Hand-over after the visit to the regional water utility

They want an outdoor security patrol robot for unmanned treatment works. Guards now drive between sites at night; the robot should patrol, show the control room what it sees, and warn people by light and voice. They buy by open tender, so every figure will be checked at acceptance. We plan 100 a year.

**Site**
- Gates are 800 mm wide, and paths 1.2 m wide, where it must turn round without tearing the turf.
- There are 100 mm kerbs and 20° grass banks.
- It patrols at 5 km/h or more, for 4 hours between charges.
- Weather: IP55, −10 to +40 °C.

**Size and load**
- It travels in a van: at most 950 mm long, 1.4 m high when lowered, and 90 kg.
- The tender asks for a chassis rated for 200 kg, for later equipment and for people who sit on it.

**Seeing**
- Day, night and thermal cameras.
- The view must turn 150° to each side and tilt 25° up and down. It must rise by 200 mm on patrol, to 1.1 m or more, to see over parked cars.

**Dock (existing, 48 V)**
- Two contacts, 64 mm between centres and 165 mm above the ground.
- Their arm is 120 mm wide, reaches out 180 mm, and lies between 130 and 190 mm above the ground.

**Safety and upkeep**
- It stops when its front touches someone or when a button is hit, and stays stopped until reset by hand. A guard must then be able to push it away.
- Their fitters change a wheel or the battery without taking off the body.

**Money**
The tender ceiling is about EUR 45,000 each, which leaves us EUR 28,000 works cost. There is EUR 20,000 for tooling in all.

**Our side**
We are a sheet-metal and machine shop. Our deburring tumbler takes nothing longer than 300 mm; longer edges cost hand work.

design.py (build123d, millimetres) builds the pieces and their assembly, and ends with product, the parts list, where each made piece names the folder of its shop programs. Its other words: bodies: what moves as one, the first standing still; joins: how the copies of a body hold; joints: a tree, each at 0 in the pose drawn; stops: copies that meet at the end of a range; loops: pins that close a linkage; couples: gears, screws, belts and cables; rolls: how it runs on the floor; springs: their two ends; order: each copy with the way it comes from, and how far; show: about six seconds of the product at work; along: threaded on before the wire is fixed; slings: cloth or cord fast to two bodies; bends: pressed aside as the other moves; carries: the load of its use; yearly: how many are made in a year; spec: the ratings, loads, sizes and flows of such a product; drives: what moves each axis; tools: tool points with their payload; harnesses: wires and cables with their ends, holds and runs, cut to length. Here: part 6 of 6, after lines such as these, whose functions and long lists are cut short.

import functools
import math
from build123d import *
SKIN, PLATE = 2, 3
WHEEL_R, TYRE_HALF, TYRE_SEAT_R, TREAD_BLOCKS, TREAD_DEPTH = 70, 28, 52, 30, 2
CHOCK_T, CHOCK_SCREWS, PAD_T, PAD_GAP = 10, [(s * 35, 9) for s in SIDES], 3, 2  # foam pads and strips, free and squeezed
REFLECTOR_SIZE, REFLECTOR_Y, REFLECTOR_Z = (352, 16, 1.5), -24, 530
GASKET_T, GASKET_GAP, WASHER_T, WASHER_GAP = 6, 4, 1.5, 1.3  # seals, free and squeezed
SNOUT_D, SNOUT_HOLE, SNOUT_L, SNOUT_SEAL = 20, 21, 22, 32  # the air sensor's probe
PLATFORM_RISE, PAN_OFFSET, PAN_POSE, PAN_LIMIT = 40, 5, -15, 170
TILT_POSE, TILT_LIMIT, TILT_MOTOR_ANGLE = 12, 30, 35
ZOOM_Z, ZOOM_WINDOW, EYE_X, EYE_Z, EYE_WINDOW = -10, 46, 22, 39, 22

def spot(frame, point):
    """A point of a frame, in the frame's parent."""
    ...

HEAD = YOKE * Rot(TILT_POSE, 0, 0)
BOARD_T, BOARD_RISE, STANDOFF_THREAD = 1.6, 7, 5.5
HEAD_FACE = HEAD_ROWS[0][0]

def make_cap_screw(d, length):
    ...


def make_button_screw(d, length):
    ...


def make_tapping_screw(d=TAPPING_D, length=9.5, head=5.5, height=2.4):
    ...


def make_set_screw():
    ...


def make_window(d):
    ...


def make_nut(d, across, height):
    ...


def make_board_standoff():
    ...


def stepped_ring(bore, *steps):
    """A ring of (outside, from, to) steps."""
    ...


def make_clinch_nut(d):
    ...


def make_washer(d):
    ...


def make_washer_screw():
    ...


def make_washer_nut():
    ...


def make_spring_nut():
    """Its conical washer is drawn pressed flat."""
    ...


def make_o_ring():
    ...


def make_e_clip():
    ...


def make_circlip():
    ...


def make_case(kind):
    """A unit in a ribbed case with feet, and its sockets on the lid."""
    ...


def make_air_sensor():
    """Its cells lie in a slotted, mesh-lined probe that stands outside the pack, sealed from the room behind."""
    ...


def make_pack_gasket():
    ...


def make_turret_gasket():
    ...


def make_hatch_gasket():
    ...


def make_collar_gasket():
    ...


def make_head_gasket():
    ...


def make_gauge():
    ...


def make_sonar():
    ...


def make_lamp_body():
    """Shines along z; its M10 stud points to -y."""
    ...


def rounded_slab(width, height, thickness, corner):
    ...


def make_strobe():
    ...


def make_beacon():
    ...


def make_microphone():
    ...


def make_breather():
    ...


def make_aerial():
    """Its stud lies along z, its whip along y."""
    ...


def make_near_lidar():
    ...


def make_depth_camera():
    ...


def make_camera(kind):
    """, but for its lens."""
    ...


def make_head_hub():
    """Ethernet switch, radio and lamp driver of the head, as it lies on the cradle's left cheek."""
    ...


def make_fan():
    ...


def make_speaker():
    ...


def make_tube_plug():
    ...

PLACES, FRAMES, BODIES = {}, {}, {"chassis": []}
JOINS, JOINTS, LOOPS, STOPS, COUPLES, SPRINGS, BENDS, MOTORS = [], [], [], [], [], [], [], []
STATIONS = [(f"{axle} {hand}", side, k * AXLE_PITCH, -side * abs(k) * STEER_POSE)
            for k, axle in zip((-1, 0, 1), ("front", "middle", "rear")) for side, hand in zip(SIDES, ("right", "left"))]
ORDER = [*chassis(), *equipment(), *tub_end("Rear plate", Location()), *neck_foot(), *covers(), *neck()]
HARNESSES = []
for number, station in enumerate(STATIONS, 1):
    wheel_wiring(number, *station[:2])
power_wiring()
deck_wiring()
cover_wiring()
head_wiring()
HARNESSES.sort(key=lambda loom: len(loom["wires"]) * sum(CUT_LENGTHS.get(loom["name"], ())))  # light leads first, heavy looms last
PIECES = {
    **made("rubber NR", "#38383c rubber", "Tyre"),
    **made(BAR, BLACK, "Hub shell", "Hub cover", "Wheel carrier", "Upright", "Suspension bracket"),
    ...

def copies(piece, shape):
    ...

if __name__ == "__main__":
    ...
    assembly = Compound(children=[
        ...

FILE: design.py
        *copies("Bumper bush", stepped_ring(3.8, (9.9, -PLATE, 0), (14, 0, 2))),  # Bumper bush
        *copies("Fan screw", make_tapping_screw(4.8, 13, 9.1, 4)),  # Fan screw
        *copies("Gland nut", make_nut(16, 22, 5)),  # Gland nut
        *copies("Wheel drive", make_case("Wheel drive")),  # Wheel drive

        *copies("Converter 24 V", make_case("Converter")),  # Converter 24 V
        *copies("Converter 12 V", make_case("Converter")),  # Converter 12 V
        *copies("Computer", make_case("Computer")),  # Computer
        *copies("Network switch", make_case("Network switch")),  # Network switch
        *copies("Inertial unit", make_case("Inertial unit")),  # Inertial unit
        *copies("Far lidar", make_case("Far lidar")),  # Far lidar
        *copies("Near lidar", make_near_lidar()),  # Near lidar
        *copies("Router", make_case("Router")),  # Router
        *copies("Air sensor", make_air_sensor()),  # Air sensor
        *copies("Probe seal", stepped_ring(SNOUT_HOLE, (SNOUT_SEAL, 0, WASHER_T))),  # Probe seal
        *copies("Battery gauge", make_gauge()),  # Battery gauge
        *copies("Sonar", make_sonar()),  # Sonar
        *copies("Dark sonar", make_sonar()),  # Dark sonar
        *copies("Lamp body", make_lamp_body()),  # Lamp body
        *copies("Lamp lens", rounded_slab(44, 44, 4, 7)),  # Lamp lens
        *copies("Strobe", make_strobe()),  # Strobe
        *copies("Reflector", rounded_slab(*REFLECTOR_SIZE, 2)),  # Reflector
        *copies("Red beacon", make_beacon()),  # Red beacon
        *copies("Blue beacon", make_beacon()),  # Blue beacon
        *copies("Microphone", make_microphone()),  # Microphone
        *copies("Aerial", make_aerial()),  # Aerial
        *copies("Breather", make_breather()),  # Breather
        *copies("Depth camera", make_depth_camera()),  # Depth camera
        *copies("Depth camera glass", rounded_slab(80, 14, 1, 6.9)),  # Depth camera glass
        *copies("Zoom camera", make_camera("Zoom camera")),  # Zoom camera
        *copies("Night camera", make_camera("Night camera")),  # Night camera
        *copies("Thermal camera", make_camera("Thermal camera")),  # Thermal camera
        *copies("Head hub", make_head_hub()),  # Head hub
        *copies("Zoom window", make_window(ZOOM_WINDOW)),  # Zoom window
        *copies("Night window", make_window(EYE_WINDOW)),  # Night window
        *copies("Thermal window", make_window(EYE_WINDOW)),  # Thermal window
        *copies("Fan", make_fan()),  # Fan
        *copies("Speaker", make_speaker()),  # Speaker
        *copies("Pack gasket", make_pack_gasket()),  # Pack gasket
        *copies("Turret gasket", make_turret_gasket()),  # Turret gasket
        *copies("Hatch gasket", make_hatch_gasket()),  # Hatch gasket
        *copies("Collar gasket", make_collar_gasket()),  # Collar gasket
        *copies("Head gasket", make_head_gasket()),  # Head gasket
        *copies("Battery pad", rounded_slab(120, 40, PAD_T, 2)),  # Battery pad
        *copies("Washer M5", make_washer(5)),  # Washer M5
        *copies("Washer screw M6x12", make_washer_screw()),  # Washer screw M6x12
        *copies("Washer nut M10", make_washer_nut()),  # Washer nut M10
        *copies("O-ring", make_o_ring()),  # O-ring
        *copies("Sealing washer", stepped_ring(5.1, (12, 0, WASHER_T))),  # Sealing washer
        *copies("Tube plug", make_tube_plug()),  # Tube plug
        *copies("Circlip", make_circlip()),  # Circlip
        *copies("Board standoff", make_board_standoff()),  # Board standoff
        *copies("E-clip", make_e_clip()),  # E-clip
        *copies("Tapping screw", make_tapping_screw()),  # Tapping screw
        *copies("Set screw M3x4", make_set_screw()),  # Set screw M3x4
        *copies("Insert M3", stepped_ring(3, (4, -4, 0))),  # Insert M3
        *copies("Clinch standoff", stepped_ring(3, (4.2, 0, BOARD_RISE + PLATE))),  # Clinch standoff
        *copies("Nut M4", make_nut(4, 7, 3.2)),  # Nut M4
        *copies("Spring nut M4", make_spring_nut()),  # Spring nut M4
        *copies("Nut M5", make_nut(5, 8, 4.7)),  # Nut M5
        *copies("Cap screw M4x12", make_cap_screw(4, 12)),  # Cap screw M4x12
        *copies("Cap screw M6x16", make_cap_screw(6, 16)),  # Cap screw M6x16
        *copies("Cap screw M6x20", make_cap_screw(6, 20)),  # Cap screw M6x20
        *copies("Cap screw M5x10", make_cap_screw(5, 10)),  # Cap screw M5x10
        *copies("Button screw M5x20", make_button_screw(5, 20)),  # Button screw M5x20
        *copies("Button screw M3x12", make_button_screw(3, 12)),  # Button screw M3x12
        *copies("Button screw M5x16", make_button_screw(5, 16)),  # Button screw M5x16
        *copies("Button screw M4x8", make_button_screw(4, 8)),  # Button screw M4x8
        *copies("Button screw M5x10", make_button_screw(5, 10)),  # Button screw M5x10
        *copies("Button screw M3x8", make_button_screw(3, 8)),  # Button screw M3x8
        *copies("Button screw M3x6", make_button_screw(3, 6)),  # Button screw M3x6
        *copies("Button screw M4x16", make_button_screw(4, 16)),  # Button screw M4x16
        *copies("Button screw M4x12", make_button_screw(4, 12)),  # Button screw M4x12
        *copies("Button screw M4x10", make_button_screw(4, 10)),  # Button screw M4x10
        *copies("Clinch nut M6", make_clinch_nut(6)),  # Clinch nut M6
        *copies("Clinch nut M5", make_clinch_nut(5)),  # Clinch nut M5
        *copies("Clinch nut M4", make_clinch_nut(4)),  # Clinch nut M4
        *copies("Clinch nut M3", make_clinch_nut(3)),  # Clinch nut M3
    ])

STRAIGHT = {f"{tag} steering": -angle for tag, _, _, angle in STATIONS}
CRAB = {name: angle + 60 for name, angle in STRAIGHT.items()}
RUN = 600
LIFT = next(j["range"] for j in JOINTS if j["name"] == "neck lift")

product = {
    "name": "Six-wheeled outdoor security patrol robot",
    "yearly": 100,
    "pieces": PIECES,
    "bodies": BODIES,
    "joins": JOINS,  # bushes, plugs, grommets, bump rubbers, seals, clinch nuts and inserts are drawn at their fitted size
    "joints": JOINTS,
    "loops": LOOPS,
    "stops": STOPS,
    "couples": COUPLES,
    "springs": SPRINGS,
    "drives": MOTORS,
    "harnesses": HARNESSES,
    "rolls": {"along": [0, -1, 0], "wheels": [[f"{tag} wheel", f"Tyre-{k + 1}"] for k, (tag, _, _, angle) in enumerate(STATIONS) if not angle]},
    "tools": [{"on": "Zoom camera-1", "at": spot(HEAD, (0, HEAD_FACE, ZOOM_Z)), "payload_kg": 0}],  # the head carries only its cameras
    "bends": BENDS,
    "slings": [["Neck boot-1", "chassis", "actuator"]],
    "carries": [{"on": ["Tub-1"], "newtons": 2000}],  # the chassis' rated 200 kg
    "order": ORDER,
    "show": [{"move": {**STRAIGHT, "neck lift": LIFT[0], "pan": -PAN_POSE, "tilt": -TILT_POSE}, "seconds": 1.5},
             {"move": {"roll": RUN, **{f"{tag} wheel": math.degrees(RUN / WHEEL_R) for tag, _, _, angle in STATIONS if angle}}, "seconds": 1.5},
             {"move": {"neck lift": LIFT[1], "pan": -75, "tilt": 10}, "seconds": 1.5},
             {"move": {**CRAB, "pan": 105, "tilt": -35}, "seconds": 1.5},
             {"move": {**dict.fromkeys(STRAIGHT, 0), "neck lift": 0, "pan": 0, "tilt": 0}, "seconds": 1}],
    "spec": {"grams": 80000, "size": [660, None, 1450], "volts": 48, "ip": 55},
}
